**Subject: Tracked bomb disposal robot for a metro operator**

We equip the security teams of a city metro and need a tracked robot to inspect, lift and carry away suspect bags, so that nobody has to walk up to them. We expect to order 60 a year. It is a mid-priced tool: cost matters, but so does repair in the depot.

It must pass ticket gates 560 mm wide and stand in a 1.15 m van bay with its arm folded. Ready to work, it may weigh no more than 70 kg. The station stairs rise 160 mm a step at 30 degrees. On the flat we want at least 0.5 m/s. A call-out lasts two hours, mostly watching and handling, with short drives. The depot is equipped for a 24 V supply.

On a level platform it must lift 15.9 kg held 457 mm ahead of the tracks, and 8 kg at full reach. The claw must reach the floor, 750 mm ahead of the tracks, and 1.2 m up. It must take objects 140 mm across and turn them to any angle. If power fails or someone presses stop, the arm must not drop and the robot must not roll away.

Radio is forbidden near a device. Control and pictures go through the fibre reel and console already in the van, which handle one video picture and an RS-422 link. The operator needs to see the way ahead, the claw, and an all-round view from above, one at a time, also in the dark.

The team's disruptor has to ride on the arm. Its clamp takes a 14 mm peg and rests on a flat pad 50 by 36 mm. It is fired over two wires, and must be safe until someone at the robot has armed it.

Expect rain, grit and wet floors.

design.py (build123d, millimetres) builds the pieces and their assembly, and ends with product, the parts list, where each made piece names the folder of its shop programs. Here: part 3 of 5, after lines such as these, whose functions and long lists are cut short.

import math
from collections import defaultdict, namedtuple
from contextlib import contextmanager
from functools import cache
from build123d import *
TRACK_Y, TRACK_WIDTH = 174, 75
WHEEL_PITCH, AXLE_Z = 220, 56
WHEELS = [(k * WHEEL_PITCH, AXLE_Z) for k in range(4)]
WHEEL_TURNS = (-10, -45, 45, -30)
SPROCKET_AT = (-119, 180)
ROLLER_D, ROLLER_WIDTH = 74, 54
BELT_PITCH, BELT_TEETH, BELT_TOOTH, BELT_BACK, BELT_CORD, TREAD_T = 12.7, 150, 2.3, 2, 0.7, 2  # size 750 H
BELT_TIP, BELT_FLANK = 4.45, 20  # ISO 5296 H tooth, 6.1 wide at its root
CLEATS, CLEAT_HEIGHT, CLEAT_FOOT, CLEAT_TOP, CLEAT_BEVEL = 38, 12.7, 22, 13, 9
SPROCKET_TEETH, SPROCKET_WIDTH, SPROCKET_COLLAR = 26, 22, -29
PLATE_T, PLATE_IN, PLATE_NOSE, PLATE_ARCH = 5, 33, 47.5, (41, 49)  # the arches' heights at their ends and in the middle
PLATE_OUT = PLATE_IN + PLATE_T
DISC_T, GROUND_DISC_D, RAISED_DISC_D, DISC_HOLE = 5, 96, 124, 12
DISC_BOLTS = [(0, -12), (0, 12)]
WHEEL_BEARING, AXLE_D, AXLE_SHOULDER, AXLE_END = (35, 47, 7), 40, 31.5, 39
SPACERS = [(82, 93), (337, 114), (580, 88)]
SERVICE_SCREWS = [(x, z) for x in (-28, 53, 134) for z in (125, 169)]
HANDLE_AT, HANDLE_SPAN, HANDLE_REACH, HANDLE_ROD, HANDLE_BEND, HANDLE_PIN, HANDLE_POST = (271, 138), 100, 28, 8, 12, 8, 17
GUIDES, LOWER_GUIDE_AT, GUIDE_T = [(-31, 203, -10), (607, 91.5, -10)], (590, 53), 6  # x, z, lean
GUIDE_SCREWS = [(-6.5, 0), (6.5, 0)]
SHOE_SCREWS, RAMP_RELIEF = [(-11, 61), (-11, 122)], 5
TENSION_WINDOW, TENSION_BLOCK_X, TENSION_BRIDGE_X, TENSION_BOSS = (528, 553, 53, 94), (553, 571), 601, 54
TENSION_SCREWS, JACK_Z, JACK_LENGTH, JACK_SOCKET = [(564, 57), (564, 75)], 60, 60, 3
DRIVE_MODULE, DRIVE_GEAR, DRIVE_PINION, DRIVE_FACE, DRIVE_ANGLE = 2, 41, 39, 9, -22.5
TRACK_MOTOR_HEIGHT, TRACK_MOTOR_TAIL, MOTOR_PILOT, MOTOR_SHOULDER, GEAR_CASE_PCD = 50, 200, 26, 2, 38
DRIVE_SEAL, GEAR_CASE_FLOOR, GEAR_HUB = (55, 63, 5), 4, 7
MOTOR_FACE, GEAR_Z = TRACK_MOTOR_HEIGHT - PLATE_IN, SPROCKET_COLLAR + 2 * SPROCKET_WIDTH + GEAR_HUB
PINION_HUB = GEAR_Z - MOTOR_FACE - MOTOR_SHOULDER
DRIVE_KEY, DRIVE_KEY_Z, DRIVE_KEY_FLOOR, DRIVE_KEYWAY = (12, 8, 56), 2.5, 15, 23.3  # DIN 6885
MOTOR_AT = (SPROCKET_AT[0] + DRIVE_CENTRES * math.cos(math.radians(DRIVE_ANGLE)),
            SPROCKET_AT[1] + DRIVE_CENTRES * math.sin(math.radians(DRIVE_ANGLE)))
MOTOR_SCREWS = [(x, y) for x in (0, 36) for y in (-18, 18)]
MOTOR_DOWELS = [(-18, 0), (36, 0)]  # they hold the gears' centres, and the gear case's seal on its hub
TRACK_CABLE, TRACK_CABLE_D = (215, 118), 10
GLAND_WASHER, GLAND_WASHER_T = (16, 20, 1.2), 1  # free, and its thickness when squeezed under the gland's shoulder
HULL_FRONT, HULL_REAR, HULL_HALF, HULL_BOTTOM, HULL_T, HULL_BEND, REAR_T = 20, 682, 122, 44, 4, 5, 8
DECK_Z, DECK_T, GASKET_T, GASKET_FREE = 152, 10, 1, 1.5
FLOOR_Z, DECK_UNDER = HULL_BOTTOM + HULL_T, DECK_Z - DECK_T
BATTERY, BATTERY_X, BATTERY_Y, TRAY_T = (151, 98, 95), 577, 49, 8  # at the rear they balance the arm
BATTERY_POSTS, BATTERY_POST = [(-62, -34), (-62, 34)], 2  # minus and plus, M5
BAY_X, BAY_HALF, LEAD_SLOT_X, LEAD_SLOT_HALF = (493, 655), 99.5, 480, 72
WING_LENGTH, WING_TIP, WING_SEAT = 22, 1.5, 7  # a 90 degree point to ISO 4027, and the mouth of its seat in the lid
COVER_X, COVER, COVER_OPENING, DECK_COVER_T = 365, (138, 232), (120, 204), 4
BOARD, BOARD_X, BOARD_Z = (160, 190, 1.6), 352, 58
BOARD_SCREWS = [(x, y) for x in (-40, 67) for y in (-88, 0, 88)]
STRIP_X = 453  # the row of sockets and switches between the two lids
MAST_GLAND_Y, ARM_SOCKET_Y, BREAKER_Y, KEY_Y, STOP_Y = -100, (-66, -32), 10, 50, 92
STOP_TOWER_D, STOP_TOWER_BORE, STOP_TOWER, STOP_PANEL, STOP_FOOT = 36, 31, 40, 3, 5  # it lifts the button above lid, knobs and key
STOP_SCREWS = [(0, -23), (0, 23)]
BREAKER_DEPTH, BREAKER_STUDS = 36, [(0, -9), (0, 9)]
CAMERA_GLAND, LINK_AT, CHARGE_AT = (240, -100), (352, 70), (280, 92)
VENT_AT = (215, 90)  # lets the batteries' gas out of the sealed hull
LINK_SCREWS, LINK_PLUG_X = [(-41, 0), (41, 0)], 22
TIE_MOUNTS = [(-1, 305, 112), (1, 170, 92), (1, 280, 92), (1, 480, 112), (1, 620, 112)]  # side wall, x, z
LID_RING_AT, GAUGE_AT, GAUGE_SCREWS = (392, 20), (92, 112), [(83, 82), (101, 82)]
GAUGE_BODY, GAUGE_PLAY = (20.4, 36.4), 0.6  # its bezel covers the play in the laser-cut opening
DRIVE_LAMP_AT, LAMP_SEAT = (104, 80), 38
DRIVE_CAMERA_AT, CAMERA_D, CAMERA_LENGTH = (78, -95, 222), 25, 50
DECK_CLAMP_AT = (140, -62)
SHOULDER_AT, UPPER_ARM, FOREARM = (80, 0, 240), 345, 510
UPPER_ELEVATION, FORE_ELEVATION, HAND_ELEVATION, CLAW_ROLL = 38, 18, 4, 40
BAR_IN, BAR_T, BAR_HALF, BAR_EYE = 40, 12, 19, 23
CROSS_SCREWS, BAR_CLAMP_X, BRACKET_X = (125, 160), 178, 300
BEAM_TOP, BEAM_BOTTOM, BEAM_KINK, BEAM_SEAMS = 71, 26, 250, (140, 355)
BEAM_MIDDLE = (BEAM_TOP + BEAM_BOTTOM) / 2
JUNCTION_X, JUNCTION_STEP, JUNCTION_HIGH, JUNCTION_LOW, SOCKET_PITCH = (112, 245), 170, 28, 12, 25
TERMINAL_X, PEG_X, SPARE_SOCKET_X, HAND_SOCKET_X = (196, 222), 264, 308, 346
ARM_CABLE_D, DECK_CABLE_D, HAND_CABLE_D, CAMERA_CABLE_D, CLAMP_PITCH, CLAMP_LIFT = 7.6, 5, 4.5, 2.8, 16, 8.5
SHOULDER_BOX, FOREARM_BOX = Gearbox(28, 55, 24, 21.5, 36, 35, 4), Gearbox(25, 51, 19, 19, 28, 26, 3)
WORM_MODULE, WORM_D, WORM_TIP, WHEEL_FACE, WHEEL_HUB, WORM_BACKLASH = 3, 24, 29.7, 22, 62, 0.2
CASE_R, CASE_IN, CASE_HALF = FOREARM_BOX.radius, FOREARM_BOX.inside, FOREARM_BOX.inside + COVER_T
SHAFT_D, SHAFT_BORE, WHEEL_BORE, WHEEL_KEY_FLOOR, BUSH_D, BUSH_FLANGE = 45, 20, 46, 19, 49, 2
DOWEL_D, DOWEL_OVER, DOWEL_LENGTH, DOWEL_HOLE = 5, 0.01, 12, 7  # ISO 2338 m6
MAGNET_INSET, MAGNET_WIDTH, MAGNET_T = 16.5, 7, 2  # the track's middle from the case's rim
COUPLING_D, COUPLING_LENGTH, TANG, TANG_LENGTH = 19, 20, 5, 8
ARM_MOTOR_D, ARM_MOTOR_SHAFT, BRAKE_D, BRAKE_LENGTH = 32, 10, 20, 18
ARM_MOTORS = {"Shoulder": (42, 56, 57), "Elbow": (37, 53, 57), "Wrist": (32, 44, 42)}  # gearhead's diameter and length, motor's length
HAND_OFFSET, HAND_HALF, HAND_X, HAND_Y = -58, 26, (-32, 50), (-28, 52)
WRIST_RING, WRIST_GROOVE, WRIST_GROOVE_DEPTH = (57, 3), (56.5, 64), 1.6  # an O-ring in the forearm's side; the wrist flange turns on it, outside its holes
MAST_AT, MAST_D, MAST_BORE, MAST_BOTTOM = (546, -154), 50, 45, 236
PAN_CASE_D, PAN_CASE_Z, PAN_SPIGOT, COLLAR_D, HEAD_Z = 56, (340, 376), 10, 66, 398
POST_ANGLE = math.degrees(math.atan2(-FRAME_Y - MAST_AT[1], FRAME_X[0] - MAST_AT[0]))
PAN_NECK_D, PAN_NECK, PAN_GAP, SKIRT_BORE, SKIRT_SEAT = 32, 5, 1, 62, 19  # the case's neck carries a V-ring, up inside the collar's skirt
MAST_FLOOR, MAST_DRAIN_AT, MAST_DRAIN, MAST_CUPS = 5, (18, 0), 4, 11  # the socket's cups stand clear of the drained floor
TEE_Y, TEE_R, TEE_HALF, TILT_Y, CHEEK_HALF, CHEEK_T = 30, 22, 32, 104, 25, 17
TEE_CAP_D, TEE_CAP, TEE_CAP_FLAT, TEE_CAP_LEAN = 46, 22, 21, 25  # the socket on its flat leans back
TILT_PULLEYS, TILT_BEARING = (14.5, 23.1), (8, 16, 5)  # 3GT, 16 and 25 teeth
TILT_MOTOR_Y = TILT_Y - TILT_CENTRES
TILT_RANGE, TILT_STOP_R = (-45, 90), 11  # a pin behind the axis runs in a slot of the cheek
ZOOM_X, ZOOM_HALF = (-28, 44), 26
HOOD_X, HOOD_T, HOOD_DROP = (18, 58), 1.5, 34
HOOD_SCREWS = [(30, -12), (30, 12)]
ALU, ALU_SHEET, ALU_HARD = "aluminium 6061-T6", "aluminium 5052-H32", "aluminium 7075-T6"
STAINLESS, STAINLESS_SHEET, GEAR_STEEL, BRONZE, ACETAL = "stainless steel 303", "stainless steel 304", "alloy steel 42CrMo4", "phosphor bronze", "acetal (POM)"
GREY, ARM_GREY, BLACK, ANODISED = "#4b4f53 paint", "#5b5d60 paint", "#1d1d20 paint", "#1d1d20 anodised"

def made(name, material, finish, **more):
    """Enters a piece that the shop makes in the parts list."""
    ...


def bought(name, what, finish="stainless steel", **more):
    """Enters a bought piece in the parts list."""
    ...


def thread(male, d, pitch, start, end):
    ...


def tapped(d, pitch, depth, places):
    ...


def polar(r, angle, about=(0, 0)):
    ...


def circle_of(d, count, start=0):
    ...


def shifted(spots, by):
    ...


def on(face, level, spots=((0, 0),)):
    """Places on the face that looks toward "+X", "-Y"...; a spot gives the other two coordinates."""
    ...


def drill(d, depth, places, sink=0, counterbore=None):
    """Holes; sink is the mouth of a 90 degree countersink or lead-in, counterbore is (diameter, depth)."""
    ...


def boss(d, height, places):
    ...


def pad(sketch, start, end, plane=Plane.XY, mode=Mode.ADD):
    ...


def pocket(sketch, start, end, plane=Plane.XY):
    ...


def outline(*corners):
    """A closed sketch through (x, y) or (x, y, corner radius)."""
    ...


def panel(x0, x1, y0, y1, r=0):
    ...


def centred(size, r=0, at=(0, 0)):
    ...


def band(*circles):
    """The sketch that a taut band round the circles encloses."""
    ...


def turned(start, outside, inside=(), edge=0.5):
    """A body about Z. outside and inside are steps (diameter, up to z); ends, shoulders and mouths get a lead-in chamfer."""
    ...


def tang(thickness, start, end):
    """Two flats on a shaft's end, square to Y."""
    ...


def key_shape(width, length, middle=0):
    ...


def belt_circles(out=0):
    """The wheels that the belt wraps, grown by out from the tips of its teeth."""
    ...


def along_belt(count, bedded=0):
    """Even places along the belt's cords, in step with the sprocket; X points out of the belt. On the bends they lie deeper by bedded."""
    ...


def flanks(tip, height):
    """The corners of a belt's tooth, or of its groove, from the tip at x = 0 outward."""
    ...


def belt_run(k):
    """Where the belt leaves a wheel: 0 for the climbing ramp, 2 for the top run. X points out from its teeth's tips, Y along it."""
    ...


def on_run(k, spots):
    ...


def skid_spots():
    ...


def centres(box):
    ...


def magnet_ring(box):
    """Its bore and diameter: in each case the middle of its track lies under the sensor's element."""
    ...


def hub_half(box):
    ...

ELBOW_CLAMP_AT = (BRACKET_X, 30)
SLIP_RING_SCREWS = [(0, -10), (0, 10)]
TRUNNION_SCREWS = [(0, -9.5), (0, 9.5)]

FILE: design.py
def trunnion(length, bore):
    turned(0, [(28, 4), (10, 5), (TILT_BEARING[0] - 0.02, length)], [(bore, length)], edge=0.3)  # slip fit in F688, for retaining compound
    drill(3.4, 4, on("+Z", 4, TRUNNION_SCREWS), sink=6.8)


@made("Drive trunnion", STAINLESS, "stainless steel")
def make_drive_trunnion():
    with BuildPart() as part:
        trunnion(22, 0)
        pocket(panel(3.5, 5, -5, 5), 12, 22)  # flat for the pulley
        drill(3, 4, on("+Z", 4, [(-TILT_STOP_R, 0)]))
    return part.part


@made("Hollow trunnion", STAINLESS, "stainless steel")
def make_hollow_trunnion():
    with BuildPart() as part:
        trunnion(11, 5.5)
    return part.part


@made("Rain hood", ALU_SHEET, "#3d3d3e paint")
def make_rain_hood():
    def section(half, r):
        return outline((ZOOM_HALF - HOOD_DROP, -half - 0.5), (half, -half - 0.5, r), (half, half + 0.5, r), (ZOOM_HALF - HOOD_DROP, half + 0.5))
    with BuildPart() as hood:
        pad(section(ZOOM_HALF + HOOD_T, 2 * HOOD_T), *HOOD_X, Plane.YZ)
        pocket(section(ZOOM_HALF, HOOD_T), *HOOD_X, Plane.YZ)
        drill(3.4, HOOD_T, on("+Y", ZOOM_HALF + HOOD_T, HOOD_SCREWS))
    return hood.part


# ---------------------------------------------------------------- bought pieces

CAP, BUTTON, SUNK, HEX, GRUB = "Cap screw", "Button screw", "Sunk screw", "Hex bolt", "Set screw"
STANDARDS = {CAP: "ISO4762", BUTTON: "ISO7380", SUNK: "ISO10642", HEX: "ISO4017", GRUB: "ISO4026"}
FLATS = {4: 7, 6: 10, 8: 13}
SHAPES = {}


def stocked(name, what, maker, *sizes, **more):
    """A bought piece that is modelled by maker(*sizes)."""
    SHAPES[name] = lambda: maker(*sizes)
    return bought(name, what, **more)


def hexagon(flats):
    return outline(*circle_of(flats / math.cos(math.pi / 6), 6))


def make_screw(kind, d, length):
    with BuildPart() as part:
        boss(d, length, on("-Z", 0))
        top = {CAP: d, BUTTON: 0.55 * d, HEX: 0.665 * d}.get(kind, 0)
        if kind == CAP:
            boss({2: 3.8, 3: 5.5, 4: 7, 5: 8.5, 6: 10, 8: 13}[d], top, on("+Z", 0))
        elif kind == BUTTON:
            revolve(Plane.XZ * outline((0, 0), (0.95 * d, 0), (0.95 * d, 0.15 * d), (0.7 * d, 0.4 * d), (0.4 * d, top), (0, top)), Axis.Z)
        elif kind == SUNK:
            Cone(d / 2, 1.12 * d, 0.62 * d, align=(Align.CENTER, Align.CENTER, Align.MAX))
        if kind == HEX:
            pad(hexagon(FLATS[d]), 0, top)
        else:
            pocket(hexagon({CAP: 0.8, GRUB: 0.5}.get(kind, 0.62) * d), top - 0.42 * d, top)
    return part.part


def screw(kind, d, length):
    return stocked(f"{kind} M{d}x{length}", f"{STANDARDS[kind]} M{d}x{length}", make_screw, kind, d, length)


def make_nut(d, flats, height, collar=0):
    with BuildPart() as part:
        pad(hexagon(flats), 0, height)
        if collar:
            boss(0.9 * flats, collar, on("+Z", height))
        drill(d, height + collar, on("-Z", 0))
    return part.part


def make_round(start, outside, inside=()):
    with BuildPart() as part:
        turned(start, outside, inside, edge=0)
    return part.part


def make_ring(bore, d, height):
    return make_round(0, [(d, height)], [(bore, height)])


def bearing(name, what, sizes, grams=None, flange=None):
    """The outer and the inner ring; a flange (diameter, thickness) lies at z = 0."""
    bore, d, width = sizes
    split = bore + 0.32 * (d - bore)
    mass = [{"grams": round(grams * share)} if grams else {} for share in (0.7, 0.3)]
    return (stocked(f"{name} outer ring", what, make_round, 0, [flange] * bool(flange) + [(d, width)], [(split + 0.1, width)], finish="steel", **mass[0]),
            stocked(f"{name} inner ring", what, make_ring, bore, split, width, finish="steel", **mass[1]))


def make_key(width, height, length):
    with BuildPart() as part:
        pad(key_shape(width, length), 0, height, Plane.YZ)
    return part.part


def key(width, height, length):
    size = f"{width}x{height}x{length}"
    return stocked(f"Key {size}", f"parallel key DIN 6885 {size}", make_key, width, height, length, finish="steel")


def spring_pin(d, length):
    return stocked(f"Spring pin {d}x{length}", f"spring pin ISO 8752 {d}x{length}", make_round, -length / 2, [(d + 0.04, length / 2)], [(0.6 * d, length / 2)])


def make_circlip(groove, d, thickness):
    with BuildPart() as part:
        turned(0, [(d, thickness)], [(groove, thickness)], edge=0)
        pocket(panel(0, d, -1.5, 1.5), 0, thickness)
    return part.part


def make_gearmotor(length, steps, shaft, screws, size):
    with BuildPart() as part:
        turned(-length, steps, [(0, -8), (shaft + 0.1, steps[-1][1])], edge=0)
        drill(size, 8 if size > 2 else 6, on("+Z", 0, screws))
    return part.part


def make_motor_shaft(d, length, drive):
    with BuildPart() as part:
        boss(d, length + 8, on("+Z", -8))
        if drive == "key":
            width, long = {6: (2, 12), 14: (5, 11)}[d]
            pad(key_shape(width, long, length - 0.5 - long / 2), 0, d / 2 + 0.4 * width, Plane.YZ)
        elif drive == "flat":
            pocket(panel(d / 2 - 0.5, d, -d, d), 2, length)
        elif d == ARM_MOTOR_SHAFT:
            tang(TANG - 0.1, length - TANG_LENGTH, length)
        else:
            tang(2.9, 2.5, length)
    return part.part


def gearmotor(name, what, grams, d, length, shaft, screws, size, steps=None, pilot=()):
    """A bought gearmotor as its case and its output shaft (diameter, length, "key", "flat" or "tang")"""
    threads = tapped(size, {2: 0.4, 3: 0.5, 4: 0.7}[size], 8 if size > 2 else 6, on("+Z", 0, screws))
    return (stocked(f"{name} motor", what, make_gearmotor, length, [*(steps or [(d - 0.6, -0.45 * length)]), (d, 0), *pilot], shaft[0], screws, size, finish="black paint", grams=grams, threads=threads),
            stocked(f"{name} motor shaft", what, make_motor_shaft, *shaft, finish="steel"))


def arm_motor_length(name):
    return sum(ARM_MOTORS[name][1:3]) + BRAKE_LENGTH


def tooth_gap(teeth, z):
    """The gap between two teeth of a worm wheel at z from its middle, where they rise round the worm."""
    pitch, pressure, rise = teeth * WORM_MODULE / 2, math.radians(20), math.hypot(WORM_D / 2, z) - WORM_D / 2
    base, top = pitch * math.cos(pressure), pitch + 1.5 * WORM_MODULE
    root = pitch + WORM_D / 2 - math.sqrt((WORM_D / 2 + 1.25 * WORM_MODULE) ** 2 - z ** 2)

    def half(r):
        roll = math.acos(min(base / r, 1))
        return math.degrees(math.pi / 2 / teeth + (WORM_BACKLASH / 2 - rise * math.tan(pressure)) / pitch - math.tan(pressure) + pressure + math.tan(roll) - roll)
    foot = root + (top - root) / 5
    with BuildSketch(mode=Mode.PRIVATE) as gap:
        with BuildLine():
            for hand in (-1, 1):
                ThreePointArc(*[polar(r, hand * half(r)) for r in (foot, (foot + top) / 2, top)])
                Line(*[polar(r, hand * half(r)) for r in (root, foot)])
            for r in (root, top):
                Line(polar(r, -half(r)), polar(r, half(r)))
        make_face()
    lean = WORM_MODULE / 2 * math.atan2(z, WORM_D / 2) / pitch
    return Pos(0, 0, z) * Rot(0, 0, 90 + 180 / teeth + math.degrees(lean)) * gap.sketch


def make_worm_wheel(box):
    hub, face = hub_half(box), WHEEL_FACE / 2
    with BuildPart() as gap:
        loft([tooth_gap(box.teeth, k * (face + 0.4) / 3) for k in range(-3, 4)])
    with BuildPart() as wheel:
        turned(-hub, [(WHEEL_HUB, -face), (box.teeth * WORM_MODULE + 7, face), (WHEEL_HUB, hub)], [(WHEEL_BORE, hub - 2), (50.5, hub)])
        turned(face, [(magnet_ring(box)[0], face + MAGNET_T)], [(WHEEL_BORE, face + MAGNET_T)], edge=0)  # the magnet ring's seat
        Torus(centres(box), WORM_D / 2 - WORM_MODULE, mode=Mode.SUBTRACT)  # the throat
        with PolarLocations(0, box.teeth):
            add(gap.part, mode=Mode.SUBTRACT)
        pocket(centred((WHEEL_BORE + 6.6, 8)), -hub, hub)
    return wheel.part


MOTOR_FLANGE_HOLES = circle_of(GEAR_CASE_PCD, 8, DRIVE_ANGLE)


def make_track_motor():
    half = TRACK_MOTOR_HEIGHT / 2
    with BuildPart() as part:
        pad(outline((-half, -half, half - 1), (46, -half), (46, half), (-half, half, half - 1)), -TRACK_MOTOR_HEIGHT, 0)
        boss(49, TRACK_MOTOR_TAIL - 71, on("+X", 46, [(0, -half)]))
        boss(44, 25, on("+X", TRACK_MOTOR_TAIL - 25, [(0, -half)]))  # brake
        boss(MOTOR_PILOT - 0.04, MOTOR_SHOULDER - 0.5, on("+Z", 0))
        drill(18.1, 8 + MOTOR_SHOULDER, on("+Z", MOTOR_SHOULDER))
        drill(5, 12, on("-Z", -TRACK_MOTOR_HEIGHT, MOTOR_SCREWS))
        drill(DOWEL_D, DOWEL_HOLE + 1, on("-Z", -TRACK_MOTOR_HEIGHT, MOTOR_DOWELS))
        drill(4, 9, on("+Z", 0, MOTOR_FLANGE_HOLES))
    return part.part


def make_track_motor_shaft():
    with BuildPart() as part:
        add(make_motor_shaft(14, MOTOR_SHOULDER + PINION_HUB + DRIVE_FACE, "key"))
        boss(18, 8 + MOTOR_SHOULDER, on("+Z", -8))
    return part.part


def make_track_belt():
    tooth = shifted(flanks(BELT_TIP, BELT_TOOTH + 0.1), (-BELT_CORD - BELT_TOOTH, 0))
    inside = Face(Wire.make_polygon([(place * Pos(*corner)).position for place in along_belt(BELT_TEETH) for corner in tooth]))
    with BuildPart() as part:
        pad(band(*belt_circles(BELT_TOOTH + BELT_BACK + TREAD_T)), -TRACK_WIDTH / 2, TRACK_WIDTH / 2)
        pocket(inside, -TRACK_WIDTH, TRACK_WIDTH)
    return part.part

def make_fitting(d, flats, below, steps, bore=0):
    """A gland, socket or terminal: a thread below z = 0, a hexagon, and round steps above it."""
    with BuildPart() as part:
        turned(-below, [(d, 1), *steps], edge=0.5)
        pad(hexagon(flats), 0, 3)
        if bore:
            drill(bore, below + steps[-1][1], on("-Z", -below))
    return part.part


def fitting(name, what, d, pitch, flats, below, steps, bore=0, coupling=None, **more):
    threads = [thread(True, d, pitch, (0, 0, 0), (0, 0, -below))]
    if coupling:
        threads.append(thread(True, steps[-1][0], coupling, (0, 0, 3), (0, 0, steps[-1][1])))
    return stocked(name, what, make_fitting, d, flats, below, steps, bore, threads=threads, **more)


def make_plug(d, thread_d, height, reach=0, tail=0):
    """A round plug, straight, or angled with its tail toward +X."""
    with BuildPart() as part:
        turned(0, [(d, 11), (d - 3, 13), (d - 1, height)], [(thread_d, 7), (0, height)], edge=0.8)
        if reach:
            boss(tail + 2, reach * 0.7, on("+X", 0, [(0, height - d / 2)]))
            boss(tail, reach, on("+X", 0, [(0, height - d / 2)]))
    return part.part


def plug(name, what, d, thread_d, *sizes, **more):
    return stocked(name, what, make_plug, d, thread_d, *sizes, threads=[thread(False, thread_d, 1, (0, 0, 0), (0, 0, 7))], **more)


def make_cable_clamp():
    with BuildPart() as part:
        pad(outline((-17, 0), (17, 0), (17, 15, 6), (-17, 15, 6)), -6, 6, Plane.YZ)
        drill(ARM_CABLE_D, 12, on("+X", 6, [(-CLAMP_PITCH / 2, CLAMP_LIFT), (CLAMP_PITCH / 2, CLAMP_LIFT)]))
        drill(4.5, 15, on("+Z", 15))
    return part.part


def make_tie_mount():
    with BuildPart() as part:
        pad(centred((19, 19), 2), 0, 1.5)
        pad(centred((9, 5)), 0, 4.5)
        pocket(centred((4.5, 6)), 1.5, 3.2)
    return part.part


def make_battery():
    with BuildPart() as part:
        pad(centred(BATTERY, 2), 0, BATTERY[2])
        boss(12, BATTERY_POST, on("+Z", BATTERY[2], BATTERY_POSTS))
        drill(5, 10, on("+Z", BATTERY[2] + BATTERY_POST, BATTERY_POSTS))
    return part.part


FUSE_HOLES, LUG_T = [(0, side * (BATTERY_Y - BATTERY_POSTS[1][1])) for side in (-1, 1)], 1


def make_pack_fuse():
    with BuildPart() as part:
        pad(centred((12, 41), 3), 0, LUG_T)
        pad(centred((12, 16), 1), -1.5, 6.5)
        drill(5.5, LUG_T, on("+Z", LUG_T, FUSE_HOLES))
    return part.part


def make_wing_screw():
    cone = (6 - WING_TIP) / 2
    with BuildPart() as part:
        revolve(Plane.XZ * outline((0, -WING_LENGTH), (WING_TIP / 2, -WING_LENGTH), (3, cone - WING_LENGTH), (3, 0), (0, 0)), Axis.Z)
        turned(0, [(13, 9)])
        pad(outline((-5, 1), (5, 1), (14, 8, 3), (14, 17, 4), (0, 11, 4), (-14, 17, 4), (-14, 8, 3)), -2, 2, Plane.XZ)
    return part.part


def make_key_switch():
    with BuildPart() as part:
        turned(-34, [(13, -14), (16, 0), (21, 4), (14, 8)])
        pad(outline((-3, 8), (3, 8), (10, 16, 4), (10, 30, 6), (-10, 30, 6), (-10, 16, 4)), -1, 1, Plane.YZ)
    return part.part


def make_drive_lamp():
    height = 30
    with BuildPart() as part:  # a teardrop that looks along -X
        with BuildSketch(Plane.XY.offset(height)):
            with BuildLine():
                ThreePointArc((-30, 0), (-29, 12), (-26, 24))
                Spline((-26, 24), (20, 19), (48, 0), tangents=[(1, 0.1), (0, -1)])
                Line((48, 0), (-30, 0))
            make_face()
        revolve(axis=Axis((0, 0, height), (1, 0, 0)))
        boss(51, 4, on("+X", -26, [(0, height)]))
        turned(-10, [(10, 0), (20, 12)])
    return part.part


def make_battery_strap():
    half, top = BATTERY[0] / 2, BATTERY[2]
    with BuildPart() as part:  # the battery is lifted out by it
        pad(panel(-half - 1, half + 1, top - 60, top + 1), -12.5, 12.5, Plane.XZ)
        pocket(panel(-half, half, 0, top), -13, 13, Plane.XZ)
    return part.part


def make_o_ring(bore, cord):
    with BuildPart() as part:
        Torus((bore + cord) / 2, cord / 2)
    return part.part


def make_link_unit():
    with BuildPart() as part:
        pad(centred((94, 30), 4), 0, 3)
        pad(centred((70, 50), 5), 0, 32)
        boss(16, 12, on("+Z", 32, [(LINK_PLUG_X, 0)]))
        boss(20, 8, on("-Z", 0))  # with its own seal
        drill(7, 10, on("+Z", 44, [(LINK_PLUG_X, 0)]))
        drill(4.5, 3, on("+Z", 3, LINK_SCREWS))
    return part.part


def make_gauge():
    with BuildPart() as part:
        pad(centred(GAUGE_BODY, 1), -22, 0)
        pad(centred((28, 46), 2), 0, 3)
        pad(panel(-14, 14, -35, 0, 2), 0, 1)
        drill(4.5, 1, on("+Z", 1, shifted(GAUGE_SCREWS, (-GAUGE_AT[0], -GAUGE_AT[1]))))
        pocket(centred((14, 30), 1), 2, 3)
    return part.part


def make_lid_ring():
    with BuildPart() as part:
        turned(-DECK_COVER_T, [(4, 0), (30, 3), (12, 8)])
        with Locations(Pos(0, 0, 18) * Rot(90, 0, 0)):
            Torus(13, 2)
    return part.part


def make_breaker():
    with BuildPart() as part:
        pad(centred((20, 34), 2), -DECK_T - BREAKER_DEPTH, -DECK_T)
        turned(-DECK_T, [(12, 6), (9, 20)])
        drill(5, 10, on("-Z", -DECK_T - BREAKER_DEPTH, BREAKER_STUDS))
    return part.part


def make_bullet_camera():
    with BuildPart() as part:
        turned(-CAMERA_LENGTH, [(CAMERA_D, 0)], [(0, -3), (12, 0)], edge=1)
        drill(3.5, 1, on("+Z", 0, circle_of(18.5, 2)))  # two LEDs
    return part.part


LAMP_AT, LAMP_SOCKET = (-4, 0), (8, -8)


def zoom_holes():
    return on("+Z", ZOOM_HALF, TRUNNION_SCREWS) + on("-Z", -ZOOM_HALF, TRUNNION_SCREWS) + on("+Y", ZOOM_HALF, HOOD_SCREWS)


def make_zoom_camera():
    with BuildPart() as part:
        pad(centred((2 * ZOOM_HALF, 2 * ZOOM_HALF), 3), *ZOOM_X, Plane.YZ)
        drill(34, 3, on("+X", ZOOM_X[1]), sink=38)
        drill(3, 6, zoom_holes())
        drill(6, 8, on("+Y", ZOOM_HALF, [LAMP_AT]))
        boss(8, 7, on("-X", ZOOM_X[0], [LAMP_SOCKET]))
    return part.part


def make_lamp():
    with BuildPart() as part:
        pad(band((27, -13, 17), (27, 13, 17)), -22, 24, Plane.YZ)
        boss(20, 11, on("+Y", 0))
        boss(6, 7, on("-Y", 0))
        drill(22, 2, on("+X", 24, [(27, -13), (27, 13)]))
        boss(3.8, 1, on("-X", -22, [(27 + side * y, z) for side in (-1, 1) for y, z in ((9, -23), (13.5, 0), (9, 23))]))  # the screws of its back
    return part.part


def make_pulley(d, bore):
    with BuildPart() as part:
        turned(0, [(d + 3, 1), (d, 8), (d + 3, 9)], [(bore + 0.02, 9)], edge=0)
        pad(panel(bore / 2 - 0.5, bore / 2 + 0.5, -bore / 2, bore / 2), 0, 9)
    return part.part


def make_tilt_belt():
    with BuildPart() as part:
        for grown, mode in ((1.2, Mode.ADD), (0, Mode.SUBTRACT)):
            pad(band((0, TILT_MOTOR_Y, TILT_PULLEYS[0] / 2 + grown), (0, TILT_Y, TILT_PULLEYS[1] / 2 + grown)), 0, 6, mode=mode)
    return part.part


def make_slip_ring():
    with BuildPart() as part:
        turned(0, [(26, 4), (12.5, 18)], [(0, 11.9), (8.1, 15), (6.1, 18)], edge=0)
        drill(3.2, 4, on("-Z", 0, SLIP_RING_SCREWS))
    return part.part


def make_angle_sensor():
    with BuildPart() as part:  # its tip reaches over the magnet ring
        pad(panel(-13.5, 5, -4, 4, 1), 0, 4)
        drill(3.4, 4, on("+Z", 4), sink=6.8)
    return part.part


stocked("Nut M8", "ISO4032 M8", make_nut, 8, 13, 6.8)
stocked("Lock nut M6", "ISO7040 M6", make_nut, 6, 10, 5.2, 1.8)
stocked("Lock nut M4", "ISO10511 M4", make_nut, 4, 7, 3.2, 1.8, finish="blackened steel")
stocked("Dowel", f"ISO2338 {DOWEL_D}x{DOWEL_LENGTH}", make_round, 0, [(DOWEL_D + DOWEL_OVER, DOWEL_LENGTH)], finish="steel")
stocked("Hub dowel", f"ISO2338 6x{DOWEL_LENGTH}", make_round, 0, [(6 + DOWEL_OVER, DOWEL_LENGTH)], finish="steel")
stocked("Washer M8", "ISO7089 M8", make_ring, 8.4, 16, 1.6)
stocked("Wide washer M8", "wide washer ISO 7093, 8.4x24x2", make_ring, 8.4, 24, 2)
stocked("Clinch nut", "blind self-clinching nut M8", make_round, -1.4, [(10.55, 0), (12.7, 8)], [(8, 7), (0, 8)], threads=[thread(False, 8, 1.25, (0, 0, -1.4), (0, 0, 7))])
stocked("Board standoff", "blind self-clinching standoff M3x14", make_round, 0, [(4.24, 14)], [(0, 6), (3, 14)], threads=[thread(False, 3, 0.5, (0, 0, 14), (0, 0, 6))])
stocked("Handle pin", "spring pin ISO 8752 3x16", make_round, -8, [(3.04, 8)])
stocked("Finger screw", "shoulder screw 5x28 M4", make_round, -35, [(4, -28.05), (4.96, 0), (8, 2.5)], [(0, 1), (3, 2.5)], finish="blackened steel", threads=[thread(True, 4, 0.7, (0, 0, -28.05), (0, 0, -35))])
stocked("Thumb screw", "knurled knob 22 mm with M5x45 stud", make_round, -45, [(5, 0), (10, 8), (22, 16)], finish="black plastic", grams=18, threads=[thread(True, 5, 0.8, (0, 0, 0), (0, 0, -45))])
stocked("Wing screw", f"wing screw M6x{WING_LENGTH} with cone point", make_wing_screw, finish="black plastic", grams=10, threads=[thread(True, 6, 1, (0, 0, 0), (0, 0, 3 - WING_LENGTH))])
stocked("Thrust washer", "PTFE-lined thrust washer 8x16x1", make_ring, 8, 16, 1, finish="bronze")
stocked("Roll circlip", "circlip DIN 471 30x1.5", make_circlip, 28.6, 34, 1.5, finish="blackened steel")
stocked("Pan circlip", "circlip DIN 471 17x1", make_circlip, 16.2, 19.8, 1, finish="blackened steel", flexible=True)
for wheel_name, wheel_box in (("Worm wheel", FOREARM_BOX), ("Shoulder wheel", SHOULDER_BOX)):  # from a gear maker, who has the worm's own hob
    stocked(wheel_name, f"throated worm wheel CuSn12Ni2, module 3, q 8, {wheel_box.teeth} teeth, bore {WHEEL_BORE} H7", make_worm_wheel, wheel_box, finish="bronze", material=BRONZE)
stocked("V-ring", "V-ring seal VA-45", make_round, -0.2, [(55, 1), (49, 2.5), (55, 7)], [(SHAFT_D - 1, 7)], finish="black rubber", material="rubber NBR")
stocked("Shaft seal", "ORING {}x{}".format(*WRIST_RING), make_o_ring, *WRIST_RING, finish="black rubber", material="rubber NBR")
stocked("Pan seal", "V-ring seal VA-32", make_round, -0.2, [(40, 1), (35, 2.5), (40, PAN_NECK + PAN_GAP)], [(PAN_NECK_D - 1, PAN_NECK + PAN_GAP)], finish="black rubber", material="rubber NBR")
for ring_name, (ring_bore, ring_d), ring_grams in (("Magnet ring", magnet_ring(FOREARM_BOX), 14), ("Shoulder magnet ring", magnet_ring(SHOULDER_BOX), 16)):
    stocked(ring_name, f"encoder magnet ring {ring_bore}x{ring_d}x{MAGNET_T}", make_ring, ring_bore + 0.1, ring_d, MAGNET_T, finish="dark grey plastic", grams=ring_grams)
stocked("Angle sensor", "Hall angle sensor head 5 V", make_angle_sensor, finish="black plastic", grams=3)
stocked("Cable clamp", "twin cable clamp 2 x 8 mm", make_cable_clamp, finish="black plastic", material="PA6", grams=6)
stocked("Tie mount", "adhesive cable tie mount 19x19", make_tie_mount, finish="black plastic", material="PA6")
stocked("Grommet", "rubber grommet for an 18 mm hole", make_round, -1.5, [(20, 0), (18, PLATE_T), (20, PLATE_T + 1.5)], [(14, PLATE_T + 1.5)], finish="black rubber", material="rubber EPDM")
stocked("Battery", "sealed lead-acid battery 12 V 12 Ah, M5 terminals", make_battery, finish="dark grey plastic", grams=3900,
        threads=tapped(5, 0.8, 10, on("+Z", BATTERY[2] + BATTERY_POST, BATTERY_POSTS)))
stocked("Pack fuse", "bolt-down fuse MIDI 32 V 50 A", make_pack_fuse, finish="#a3242e plastic", grams=4)
stocked("Arming switch", "sealed key switch 16 mm, 24 V 2 A, key free when off", make_key_switch, grams=30, threads=[thread(True, 16, 1.5, (0, 0, 0), (0, 0, -14))])
stocked("Drive lamp", "sealed LED driving lamp 24 V 5 W on a hollow M10x1 stud", make_drive_lamp, finish="#232326 plastic", grams=90, threads=[thread(True, 10, 1, (0, 0, 0), (0, 0, -10))])
stocked("Lamp nut", "thin nut ISO 8675 M10x1", make_nut, 10, 16, 5, threads=[thread(False, 10, 1, (0, 0, 0), (0, 0, 5))])
stocked("Battery strap", "self-adhesive lifting strap 25 mm", make_battery_strap, finish="black fabric", material="fabric", grams=6)
stocked("Wire way ring", "ORING 14x2", make_o_ring, 14, 2, finish="black rubber", material="rubber NBR")
stocked("Link unit", "sealed fibre converter for video and RS-422, 12 V 3 W", make_link_unit, finish=BLACK, grams=160)
stocked("Fibre plug", "rugged fibre plug with boot", make_round, -10, [(7, 0), (12, 14), (8, 30)], finish="black plastic", grams=12)
stocked("Battery gauge", "sealed battery gauge 24 V", make_gauge, finish="light grey plastic", grams=25)
stocked("Lid ring", "lifting ring M4", make_lid_ring, threads=[thread(True, 4, 0.7, (0, 0, 0), (0, 0, -DECK_COVER_T))])
stocked("Main breaker", "push-pull circuit breaker and main switch 28 V 40 A, M5 terminals", make_breaker, finish="black plastic", grams=60,
        threads=[thread(True, 12, 1, (0, 0, -DECK_T), (0, 0, 6))] + tapped(5, 0.8, 10, on("-Z", -DECK_T - BREAKER_DEPTH, BREAKER_STUDS)))
stocked("Breaker boot", "sealing boot nut M12x1", make_round, 0, [(20, 6), (15, 23)], [(12, 6), (10, 21), (0, 23)], finish="black rubber", grams=8, threads=[thread(False, 12, 1, (0, 0, 0), (0, 0, 6))])
stocked("Stop button", "sealed latching stop button 22 mm with leads, 1 NC, 24 V 3 A", make_round, -34, [(20, -18), (22, 0), (28, 5), (16, 11), (29, 20)], finish="#6e1a18 plastic", grams=40, threads=[thread(True, 22, 1, (0, 0, 0), (0, 0, -18))])
stocked("Button nut", "ring nut M22x1", make_ring, 22, 28, 5, finish="black plastic", grams=3, threads=[thread(False, 22, 1, (0, 0, 0), (0, 0, 5))])
stocked("Gland nut", "gland lock nut M16x1.5", make_nut, 16, 20, 3, threads=[thread(False, 16, 1.5, (0, 0, 0), (0, 0, 3))])
stocked("Gland washer", "sealing washer for M16 glands, {}x{}x{}".format(*GLAND_WASHER), make_ring, *GLAND_WASHER, finish="black rubber", material="rubber NBR")
stocked("Bullet camera", "sealed colour camera with two LEDs, 12 V 2 W", make_bullet_camera, finish="black paint", grams=60)
stocked("Zoom camera", "sealed low-light zoom camera 12 V 4 W", make_zoom_camera, finish=BLACK, grams=290,
        threads=tapped(3, 0.5, 6, zoom_holes()) + tapped(6, 1, 8, on("+Y", ZOOM_HALF, [LAMP_AT])) + [thread(True, 8, 1, (ZOOM_X[0], *LAMP_SOCKET), (ZOOM_X[0] - 7, *LAMP_SOCKET))])
stocked("Lamp", "twin LED lamp 12 V 4 W", make_lamp, finish="#3a3c42 paint", grams=130, threads=[thread(True, 6, 1, (0, 0, 0), (0, -7, 0))])
stocked("Motor pulley", "3GT pulley 16 teeth, 4 mm D bore", make_pulley, TILT_PULLEYS[0], 4, finish="aluminium", grams=3)
stocked("Tilt pulley", "3GT pulley 25 teeth, 8 mm D bore", make_pulley, TILT_PULLEYS[1], 8, finish="aluminium", grams=7)
stocked("Tilt belt", "toothed belt 210-3GT-6", make_tilt_belt, finish="black rubber", material="rubber CR")
SLIP_RING = "capsule slip ring, 8 ways, 2 A"
stocked("Slip ring stator", SLIP_RING, make_slip_ring, finish="black plastic", grams=8)
stocked("Slip ring rotor", SLIP_RING, make_round, 12, [(8, 14.9), (6, 18.2), (10, 23)], finish="black plastic", grams=2)
stocked("Track belt", "glass-corded toothed belt 750 H with a 2 mm rubber back, slit to 75 mm", make_track_belt, finish="#2b2d31 rubber", material="rubber CR")
TRACK_MOTOR = "right-angle bevel gear motor 24 V 200 W 28:1 with spring-applied brake"
stocked("Track motor", TRACK_MOTOR, make_track_motor, finish="black paint", grams=2250,
        threads=tapped(5, 0.8, 12, on("-Z", -TRACK_MOTOR_HEIGHT, MOTOR_SCREWS)) + tapped(4, 0.7, 9, on("+Z", 0, MOTOR_FLANGE_HOLES)))
stocked("Track motor shaft", TRACK_MOTOR, make_track_motor_shaft, finish="steel")
stocked("Gear seal", "radial shaft seal 55x63x5", make_ring, DRIVE_SEAL[0], DRIVE_SEAL[1] + 0.2, DRIVE_SEAL[2], finish="black rubber", material="rubber NBR")
fitting("Track gland", "cable gland M16x1.5", 16, 1.5, 19, 9, [(15, 5), (20, 20), (15, 24)], TRACK_CABLE_D, finish="black plastic", grams=8)
fitting("Deck gland", "cable gland M12x1.5", 12, 1.5, 15, 8, [(12, 5), (16, 17), (12, 21)], DECK_CABLE_D, grams=12)
fitting("Hand gland", "cable gland M8, for 4.5 mm", 8, 1.25, 11, 4, [(8, 4), (11, 12)], HAND_CABLE_D, grams=5)
fitting("Camera gland", "cable gland M8, for 3 mm", 8, 1.25, 11, 4, [(8, 4), (11, 10)], CAMERA_CABLE_D, grams=5)
fitting("Arm socket", "panel socket M17, 12 pins, 5 A", 16, 1.5, 19, 11, [(17, 11)], coupling=1, grams=22)
fitting("Small socket", "panel socket M12, 8 pins, 2 A", 12, 1, 14, 6, [(12, 11)], coupling=1, grams=10)
fitting("Mast socket", "panel socket M12, 12 pins, 1.5 A", 12, 1, 14, MAST_CUPS, [(12, 11)], coupling=1, grams=10)
fitting("Charge socket", "panel socket M12 power, 4 pins, 12 A", 12, 1.5, 15, 11, [(12, 11)], coupling=1, grams=14)
fitting("Tool terminal", "insulated binding post M8, 10 A", 8, 0.75, 12, 7, [(9, 5), (17, 14)], finish="#a3242e plastic", grams=7)
fitting("Fibre coupler", "fibre bulkhead coupler M12", 12, 1.5, 15, 10, [(9, 10)], finish="black plastic", grams=8)
fitting("Vent", "membrane vent M12x1.5, IP67", 12, 1.5, 17, 10, [(16, 6)], finish="black plastic", grams=3)
fitting("Filler plug", "breather plug M8", 8, 1.25, 13, 8, [(10, 4), (20, 11)], finish="black plastic", grams=6)
plug("Deck plug", "angled plug M17, 12 pins", 22, 17, 44, 62, 16, finish="#232326 plastic", grams=60)
plug("Arm plug", "straight plug M17, 12 pins", 22, 17, 20, grams=35)
stocked("Plug boot", "straight plug M17, 12 pins", make_round, 20, [(20, 42), (16, 56), (12, 66)], finish="#232326 plastic", grams=15)
plug("Yellow plug", "moulded angled plug M12, 8 pins", 15, 12, 32, 34, 9, finish="#e6b93c plastic", grams=14)
plug("Black plug", "angled plug M12, 12 pins", 15, 12, 28, 26, 9, finish="black plastic", grams=14)
plug("Head plug", "moulded straight plug M12, 8 pins", 15, 12, 36, finish="#e6b93c plastic", grams=12)
plug("Lamp plug", "moulded angled plug M8, 3 pins", 11, 8, 19, 20, 6, finish="#e6b93c plastic", grams=6)
plug("Socket cap", "protective cap M12", 15, 12, 16, finish="black plastic", grams=3)
stocked("Drive camera", "sealed colour camera with M12 socket, 12 V 2 W", make_round, -CAMERA_LENGTH - 7, [(12, -CAMERA_LENGTH), (CAMERA_D, 0)], [(0, -3), (14, 0)], finish="black paint", grams=70,
        threads=[thread(True, 12, 1, (0, 0, -CAMERA_LENGTH), (0, 0, -CAMERA_LENGTH - 7))])


# ---------------------------------------------------------------- where each copy goes, and in which order

PLACES, BODIES = defaultdict(list), defaultdict(list, hull=[])
ORDER, JOINS, JOINTS, COUPLES, LOOPS, STOPS, DRIVES = [[]], [], [], [], [], [], []
RETAINED = ("press", "glue")  # the inner ring is set in retaining compound
WORLD, FLIP, ALONG_X = Location(), Rot(180, 0, 0), Location(Plane.YZ)
UP, DOWN, LEFT, RIGHT, AHEAD, ASTERN = (0, 0, 1), (0, 0, -1), (0, -1, 0), (0, 1, 0), (-1, 0, 0), (1, 0, 0)


def point(frame, x=0, y=0, z=0):
    return [round(v, 3) for v in (frame * Pos(x, y, z)).position]


def heading(frame, x=0, y=0, z=0):
    return [round(v, 6) for v in (frame * Pos(x, y, z)).position - frame.position]


def place(piece, body, where):
    PLACES[piece].append(where)
    BODIES[body].append(f"{piece}-{len(PLACES[piece])}")
    return BODIES[body][-1]


def step(copies, way, travel, **words):
    ORDER[-1].append({"put": copies, **({} if {"path", "in_place"} & set(words) else {"from": list(way), "travel": travel}), **words})


def put(piece, body, where, way=1, travel=60, join=None, **words):
    """One copy in a step of its own. It comes along its own +Z or -Z (way 1 or -1), or from a direction; join is (copy, how)."""
    name = place(piece, body, where)
    step([name], heading(where, z=way) if way in (1, -1) else way, travel, **words)
    if join:
        JOINS.append([name, *join])
    return name


def put_unit(pieces, bodies, where, way=1, travel=60, seats=(None, None), joins=("press", "press")):
    """The fixed and the moving part of a bearing or motor, each joined to its seat if it has one."""
    names = [place(piece, body, where) for piece, body in zip(pieces, bodies)]
    step(names, heading(where, z=way), travel)
    JOINS.extend([name, seat, how] for name, seat, how in zip(names, seats, joins) if seat)
    return names


def fasten(kind, d, length, body, frame, places, **words):
    step([place(screw(kind, d, length), body, frame * p) for p in places], heading(frame * places[0], z=1), length + 12, **words)


def dowel(seat, body, frame, places, proud=DOWEL_LENGTH / 2, piece="Dowel"):
    """Dowels (m6) driven into blind reamed holes (H7); the next piece takes them in a hole and a slot."""
    names = [place(piece, body, frame * p * Pos(0, 0, proud - DOWEL_LENGTH)) for p in places]
    step(names, heading(frame * places[0], z=1), 20)
    JOINS.extend([name, seat, "press"] for name in names)


@contextmanager
def group(name, way=UP, travel=100, **words):
    """A sub-assembly that is built aside."""
    ORDER.append([])
    yield
    steps = ORDER.pop()
    ORDER[-1].append({"group": name, "steps": steps})
    step(["@" + name], way, travel, **words)


def hinge(name, parent, frame, moves=None, **words):
    JOINTS.append({"name": name, "type": "hinge", "on": parent, "moves": moves or name, "at": point(frame), "axis": heading(frame, z=1), **words})


def drive(joint, motor, rated, peak, speed, **words):
    DRIVES.append({"joint": joint, "by": motor, "rated": rated, "peak": peak, "speed": speed, **words})


LEVEL = Location(Plane(SHOULDER_AT, AHEAD, RIGHT))
SHOULDER = LEVEL * Rot(0, 0, 180)
UPPER = LEVEL * Rot(0, 0, UPPER_ELEVATION)
FORE = UPPER * Pos(UPPER_ARM, 0) * Rot(0, 0, FORE_ELEVATION - UPPER_ELEVATION)
WRIST = FORE * Pos(FOREARM, 0) * Rot(0, 0, HAND_ELEVATION - FORE_ELEVATION)
HAND = WRIST * Pos(0, 0, HAND_OFFSET)
CLAW = HAND * Rot(CLAW_ROLL, 0, 0)
DECK = Pos(0, 0, DECK_Z)
COVER_TOP = DECK * Pos(0, 0, GASKET_T + DECK_COVER_T)
POST_TOPS = Pos(BATTERY_X + BATTERY_POSTS[0][0], 0, FLOOR_Z + BATTERY[2] + BATTERY_POST)
PACK_POLES = [(0, side * (BATTERY_Y + BATTERY_POSTS[1][1])) for side in (-1, 1)]
BREAKER, CHARGE_SOCKET = DECK * Pos(STRIP_X, BREAKER_Y), DECK * Pos(*CHARGE_AT)
STOP, LAMP_FOOT = DECK * Pos(STRIP_X, STOP_Y, GASKET_T), DECK * Pos(*DRIVE_LAMP_AT)
MAST = Pos(*MAST_AT, PAN_CASE_Z[0]) * Rot(0, 0, POST_ANGLE)
HEAD = Location(Plane((*MAST_AT, HEAD_Z), AHEAD, RIGHT))
TILT = HEAD * Pos(0, TILT_Y)
SIDE_VIEW = Location(Plane.XZ)
DRIVE_CAMERA = Location(Plane(DRIVE_CAMERA_AT, DOWN, AHEAD)) * Pos(0, 0, 3)
JUNCTION = FORE * Pos(0, 0, -CASE_HALF)
DECK_SOCKETS = [DECK * Pos(STRIP_X, y) * Rot(0, 0, 180) for y in ARM_SOCKET_Y]
JUNCTION_SOCKETS = [JUNCTION * p for p in on("-X", JUNCTION_X[0], [(BEAM_MIDDLE + s * SOCKET_PITCH / 2, -JUNCTION_HIGH / 2) for s in (1, -1)])]
HAND_SOCKET, SPARE_SOCKET = [FORE * p for p in on("+Y", BEAM_TOP, [(HAND_SOCKET_X, 0), (SPARE_SOCKET_X, 0)])]
MAST_SOCKET = Location(Plane((*MAST_AT, MAST_BOTTOM), AHEAD, DOWN))
HEAD_CAP = HEAD * Pos(0, TEE_Y, TEE_HALF + 5) * Rot(0, 0, TEE_CAP_LEAN)
HEAD_SOCKET = HEAD_CAP * on("+Y", TEE_CAP_FLAT, [(0, TEE_CAP / 2)])[0]
LAMP_PLUG = TILT * on("-X", ZOOM_X[0], [LAMP_SOCKET])[0]
FIBRE_PLUG = COVER_TOP * Pos(*LINK_AT) * Pos(LINK_PLUG_X, 0, 44)
PLUG_SEAT = Pos(0, 0, 4)
DECK_CLAMP = DECK * Pos(*DECK_CLAMP_AT)
BAR_CLAMP = UPPER * Pos(BAR_CLAMP_X, 0, -BAR_IN - BAR_T) * FLIP
ELBOW_CLAMP = UPPER * Pos(*ELBOW_CLAMP_AT, -BAR_IN - BAR_T - 4) * Rot(0, 0, 55) * FLIP


def build_hull():
    channel = put("Hull channel", "hull", WORLD)
    walls = (("+Y", HULL_T - HULL_HALF), ("-Y", HULL_HALF - HULL_T))
    for face, level in walls:
        for where in on(face, level, SPACERS):
            put("Clinch nut", "hull", where, 1, 20, (channel, "press"))  # the sheet flows into its undercut
    front = put("Front plate", "hull", Pos(HULL_FRONT, 0, 0) * ALONG_X, AHEAD, join=(channel, "weld"))  # TIG
    rear = put("Rear plate", "hull", Pos(HULL_REAR - REAR_T, 0, 0) * ALONG_X, ASTERN, join=(channel, "weld"))
    put("Battery tray", "hull", Pos(BATTERY_X, 0, FLOOR_Z), 1, 110, (channel, "weld"))
    deck = put("Deck", "hull", Pos(0, 0, DECK_UNDER), join=(channel, "weld"))
    JOINS.extend([[deck, front, "weld"], [deck, rear, "weld"]])
    for x, y in BOARD_SCREWS:
        put("Board standoff", "hull", Pos(BOARD_X + x, y, HULL_BOTTOM), -1, 20, (channel, "press"))  # clinched like the nuts
    for face, level in walls:
        gland = on(face, level, [TRACK_CABLE])[0]
        for piece, z in (("Gland washer", (GLAND_WASHER_T - GLAND_WASHER[2]) / 2), ("Track gland", GLAND_WASHER_T)):
            put(piece, "hull", gland * Pos(0, 0, z), path=[heading(gland, z=50), [COVER_X - TRACK_CABLE[0], 0, 0], [0, 0, 80]])
        put("Gland nut", "hull", gland * Pos(0, 0, -HULL_T) * FLIP, 1, 20)
    for side, x, z in TIE_MOUNTS:
        where = on(*walls[side > 0], [(x, z)])[0]
        put("Tie mount", "hull", where, join=(channel, "glue"), path=[heading(where, z=40), [COVER_X - x, 0, 0], [0, 0, 100]])
    put("Battery gauge", "hull", Pos(HULL_REAR, *GAUGE_AT) * ALONG_X)  # its bezel is bedded in liquid gasket
    fasten(BUTTON, 4, 8, "hull", WORLD, on("+X", HULL_REAR + 1, GAUGE_SCREWS))
    for spot in (CAMERA_GLAND, (STRIP_X, MAST_GLAND_Y)):
        put("Deck gland", "hull", DECK * Pos(*spot))
    put("Vent", "hull", DECK * Pos(*VENT_AT))
    for socket in DECK_SOCKETS:
        put("Arm socket", "hull", socket)
    with group("breaker set", path=[[0, 0, -35], [BATTERY_X - STRIP_X, 0, 0], [0, 0, 110]]):
        put("Main breaker", "hull", BREAKER)
        fasten(BUTTON, 5, 8, "hull", BREAKER, on("-Z", -DECK_T - BREAKER_DEPTH - LUG_T, BREAKER_STUDS))
    put("Breaker boot", "hull", BREAKER)
    put("Arming switch", "hull", DECK * Pos(STRIP_X, KEY_Y))
    put("Tower gasket", "hull", DECK * Pos(STRIP_X, STOP_Y), join=(deck, "glue"))
    with group("stop set"):
        put("Stop tower", "hull", STOP)
        put("Stop button", "hull", STOP * Pos(0, 0, STOP_TOWER))
        put("Button nut", "hull", STOP * Pos(0, 0, STOP_TOWER - STOP_PANEL) * FLIP)
    fasten(CAP, 4, 16, "hull", STOP, on("+Z", STOP_FOOT, STOP_SCREWS))
    put("Main board", "hull", Pos(BOARD_X, 0, BOARD_Z), path=[[0, 0, 5], [sum(BAY_X) / 2 - BOARD_X, 0, 0], [0, 0, 110]])  # by way of the battery bay
    fasten(CAP, 3, 8, "hull", Pos(BOARD_X, 0, BOARD_Z), on("+Z", BOARD[2], BOARD_SCREWS))
    put("Lid gasket", "hull", DECK, join=(deck, "glue"))
    put("Cover gasket", "hull", DECK, join=(deck, "glue"))

def build_track(side, out):
    """One track unit; out is the sign of its outer side along the frame's Z."""
    frame = Pos(0, -out * TRACK_Y, 0) * SIDE_VIEW
    outward, inward = heading(frame, z=out), heading(frame, z=-out)
    track, motor = f"{side} track", f"{side} motor"

    def face(s, level, spots=((0, 0),)):
        return on("+Z" if s * out > 0 else "-Z", s * out * level, spots)

    def spot(s, level, at, turn=0):
        return frame * Pos(*at) * Rot(0, 0, turn) * face(s, level)[0]

    def sheet(s, level, thickness):
        return frame * Pos(0, 0, level if s * out > 0 else -level - thickness)

    def bearings(axle_copy, body, at, shoulder=AXLE_SHOULDER):
        rings = bearing("Wheel bearing", "flanged ball bearing F6807-2RS C3 35x47x7", WHEEL_BEARING, 33, (50, 1.5))
        return [put_unit(rings, ("hull", body), spot(s, shoulder, at), 1, 20, (None, axle_copy))[0] for s in (1, -1)]

    with group(f"{side} track unit", outward):
        inner = put("Inner plate", "hull", sheet(-1, PLATE_IN, PLATE_T), inward)
        put("Grommet", "hull", spot(-1, PLATE_IN, TRACK_CABLE), 1, 20)
        with group(f"{side} motor set", outward, 60):
            unit = put_unit(("Track motor", "Track motor shaft"), ("hull", motor), spot(1, MOTOR_FACE, MOTOR_AT))
            dowel(unit[0], "hull", frame, face(-1, PLATE_IN, shifted(MOTOR_DOWELS, MOTOR_AT)), PLATE_T)
        fasten(BUTTON, 5, 12, "hull", frame, face(-1, PLATE_OUT, shifted(MOTOR_SCREWS, MOTOR_AT)))
        PLACES["Track motor shaft"][-1] = spot(1, MOTOR_FACE, MOTOR_AT, DRIVE_ANGLE)
        with group(f"{side} drive wheel", outward):
            middle = spot(1, 0, SPROCKET_AT, DRIVE_ANGLE)
            shaft = put("Drive axle", track, middle)
            put(key(*DRIVE_KEY), track, middle * Pos(DRIVE_KEY_FLOOR, 0, DRIVE_KEY_Z), heading(middle, x=1), 20, (shaft, "press"))
            sprockets = [put("Sprocket", track, middle * Pos(0, 0, SPROCKET_COLLAR + k * SPROCKET_WIDTH), 1, 80, (shaft, "press")) for k in (0, 1)]
            case = put("Gear case", "hull", middle * Pos(0, 0, MOTOR_FACE))
            put("Gear seal", "hull", middle * Pos(0, 0, MOTOR_FACE + GEAR_CASE_FLOOR - DRIVE_SEAL[2]), join=(case, "press"))
            put("Gear case gasket", "hull", middle * Pos(0, 0, PLATE_IN - GASKET_T), join=(case, "glue"))
            gear = put("Drive gear", track, middle * Pos(0, 0, GEAR_Z), join=(shaft, "press"))
            rings = [bearings(shaft, track, SPROCKET_AT)]
        fasten(SUNK, 4, 10, "hull", spot(1, MOTOR_FACE, MOTOR_AT, DRIVE_ANGLE), on("+Z", GEAR_CASE_FLOOR, circle_of(GEAR_CASE_PCD, 4, 45)))
        pinion_copy = put("Drive pinion", motor, spot(1, GEAR_Z, MOTOR_AT, DRIVE_ANGLE), join=(unit[1], "glue"))
        hinge(track, "hull", frame * Pos(*SPROCKET_AT))
        hinge(motor, "hull", frame * Pos(*MOTOR_AT))
        COUPLES.append({"follows": motor, "drive": track, "ratio": -DRIVE_GEAR / DRIVE_PINION, "between": [pinion_copy, gear]})
        drive(track, unit, 15.5, 39, 630, brake=True)  # 0.61 N m at 3120 rpm; gearhead 90%, spur pair 97%
        rollers = []
        for k, at in enumerate(WHEELS):
            wheel, rear = f"{side} wheel {k + 1}", at == WHEELS[-1]
            hinge(wheel, "hull", frame * Pos(*at))
            with group(f"{wheel} set", outward):
                middle = spot(1, 0, at, WHEEL_TURNS[k])
                shaft = put("Rear axle" if rear else "Wheel axle", wheel, middle)
                rollers.append(put("Roller", wheel, middle, 1, 80, (shaft, "press")))
                put(spring_pin(4, 24), wheel, middle * Pos(ROLLER_D / 2 - 14, 0) * ALONG_X, 1, 40, (shaft, "press"))
                if not rear:
                    rings.append(bearings(shaft, wheel, at))
                    continue
                for s, ring in zip((1, -1), bearings(shaft, wheel, at, AXLE_SHOULDER - 1.5)):
                    put("Tension slide", "hull", spot(s, PLATE_IN, at), 1, 30, (ring, "press"))
                    if s > 0:
                        put("Tension bridge", "hull", frame * Pos(TENSION_BRIDGE_X, AXLE_Z), AHEAD)
                    fasten(SUNK, 4, 16, "hull", frame, face(s, PLATE_IN, [(TENSION_BRIDGE_X, AXLE_Z + y) for y in (-12, 12)]))
        with group(f"{side} jack", path=[[-JACK_SOCKET - 1, 0, 0], heading(frame, z=80 * out)]):
            put("Tension block", "hull", frame)
            put("Nut M8", "hull", frame * on("-X", TENSION_BLOCK_X[0], [(JACK_Z, 0)])[0])
            fasten(HEX, 8, JACK_LENGTH, "hull", frame, on("-X", TENSION_BRIDGE_X - 7 + JACK_SOCKET - JACK_LENGTH, [(JACK_Z, 0)]))
        fasten(BUTTON, 5, 16, "hull", frame, face(-1, PLATE_OUT, TENSION_SCREWS))
        put("Ramp shoe", "hull", frame * belt_run(0), outward, 80)
        for at in skid_spots():
            put("Belt skid", "hull", frame * Pos(*at), outward, 80)
        fasten(BUTTON, 5, 20, "hull", frame, face(-1, PLATE_OUT, skid_spots() + on_run(0, SHOE_SCREWS)))
        for at in SPACERS:
            put("Track spacer", "hull", spot(1, 0, at), 1, 100)
            put("Track standoff", "hull", spot(-1, PLATE_OUT, at))
        with group(f"{side} belt set", outward, 90):
            belt = put("Track belt", "hull", frame, outward, 90)
            cleats = [place("Cleat", "hull", frame * at * Pos(BELT_BACK - BELT_CORD + TREAD_T, 0) * ALONG_X * Rot(0, 0, 90)) for at in along_belt(CLEATS, 0.7)]
            step(cleats, outward, 90)
            JOINS.extend([cleat, belt, "overmould"] for cleat in cleats)
        COUPLES.extend({"follows": f"{side} wheel {k + 1}", "drive": track, "between": [roller, sprockets[k % 2]], "belt": belt} for k, roller in enumerate(rollers))
        with group(f"{side} outer plate set", outward, 60):
            outer = put("Outer plate", "hull", sheet(1, PLATE_IN, PLATE_T), outward)
            posts = [spot(1, PLATE_OUT, HANDLE_AT) * Pos(s * HANDLE_SPAN / 2, 0) for s in (-1, 1)]
            for post in posts:
                put("Handle post", "hull", post * Rot(0, 0, 90 - 90 * out))
                put("Lock nut M6", "hull", post * Pos(0, 0, -PLATE_T) * FLIP)
            handle = put("Handle", f"{side} handle", spot(1, PLATE_OUT + HANDLE_PIN, HANDLE_AT))
            for post, way in zip(posts, (AHEAD, ASTERN)):
                pin = put("Handle pin", "hull", post * Pos(0, 0, HANDLE_PIN) * ALONG_X, way, 20)
                JOINS.append([pin, pin.replace("pin", "post"), "press"])
            hinge(f"{side} handle", "hull", posts[0] * Pos(0, 0, HANDLE_PIN) * Rot(0, 90 * out, 0), range=[0, 98], holds_by=[pin, handle])
            STOPS.append({"joint": f"{side} handle", "at": 0, "between": [handle, pin.replace("pin", "post")]})
        JOINS.extend([ring, plate, "press"] for pair in rings for ring, plate in zip(pair, (outer, inner)))
        fasten(BUTTON, 5, 16, "hull", frame, face(1, PLATE_OUT, TENSION_SCREWS))
        fasten(BUTTON, 5, 20, "hull", frame, face(1, PLATE_OUT, skid_spots() + on_run(0, SHOE_SCREWS)))
        put("Service cover", "hull", sheet(1, PLATE_OUT, 2), outward)
        fasten(BUTTON, 4, 6, "hull", frame, face(1, PLATE_OUT + 2, SERVICE_SCREWS))
        discs = [("Raised disc", track, SPROCKET_AT, DRIVE_ANGLE)] + [("Ground disc", f"{side} wheel {k + 1}", at, turn) for k, (at, turn) in enumerate(zip(WHEELS, WHEEL_TURNS))]
        for s in (1, -1):
            for x, z, lean in GUIDES:
                where = frame * Pos(x, z, s * out * PLATE_OUT) * Rot(0, 0, lean) * Rot(0, 90 - 90 * s * out, 0)
                put("Track guide", "hull", where)
                fasten(SUNK, 4, 10, "hull", where, on("+Z", GUIDE_T, GUIDE_SCREWS))
            put("Lower guide", "hull", sheet(s, PLATE_OUT, GUIDE_T) * Pos(*LOWER_GUIDE_AT), heading(frame, z=s * out))
            fasten(BUTTON, 4, 10, "hull", frame, face(s, PLATE_OUT + GUIDE_T, shifted(GUIDE_SCREWS, LOWER_GUIDE_AT)))
            for piece, body, at, turn in discs:
                put(piece, body, spot(s, AXLE_END, at, turn))
                fasten(HEX, 6, 16, body, spot(s, AXLE_END, at, turn), on("+Z", DISC_T, DISC_BOLTS))
    for at in SPACERS:
        put("Washer M8", "hull", spot(1, PLATE_OUT, at))
    fasten(HEX, 8, 100, "hull", frame, face(1, PLATE_OUT + 1.6, SPACERS))
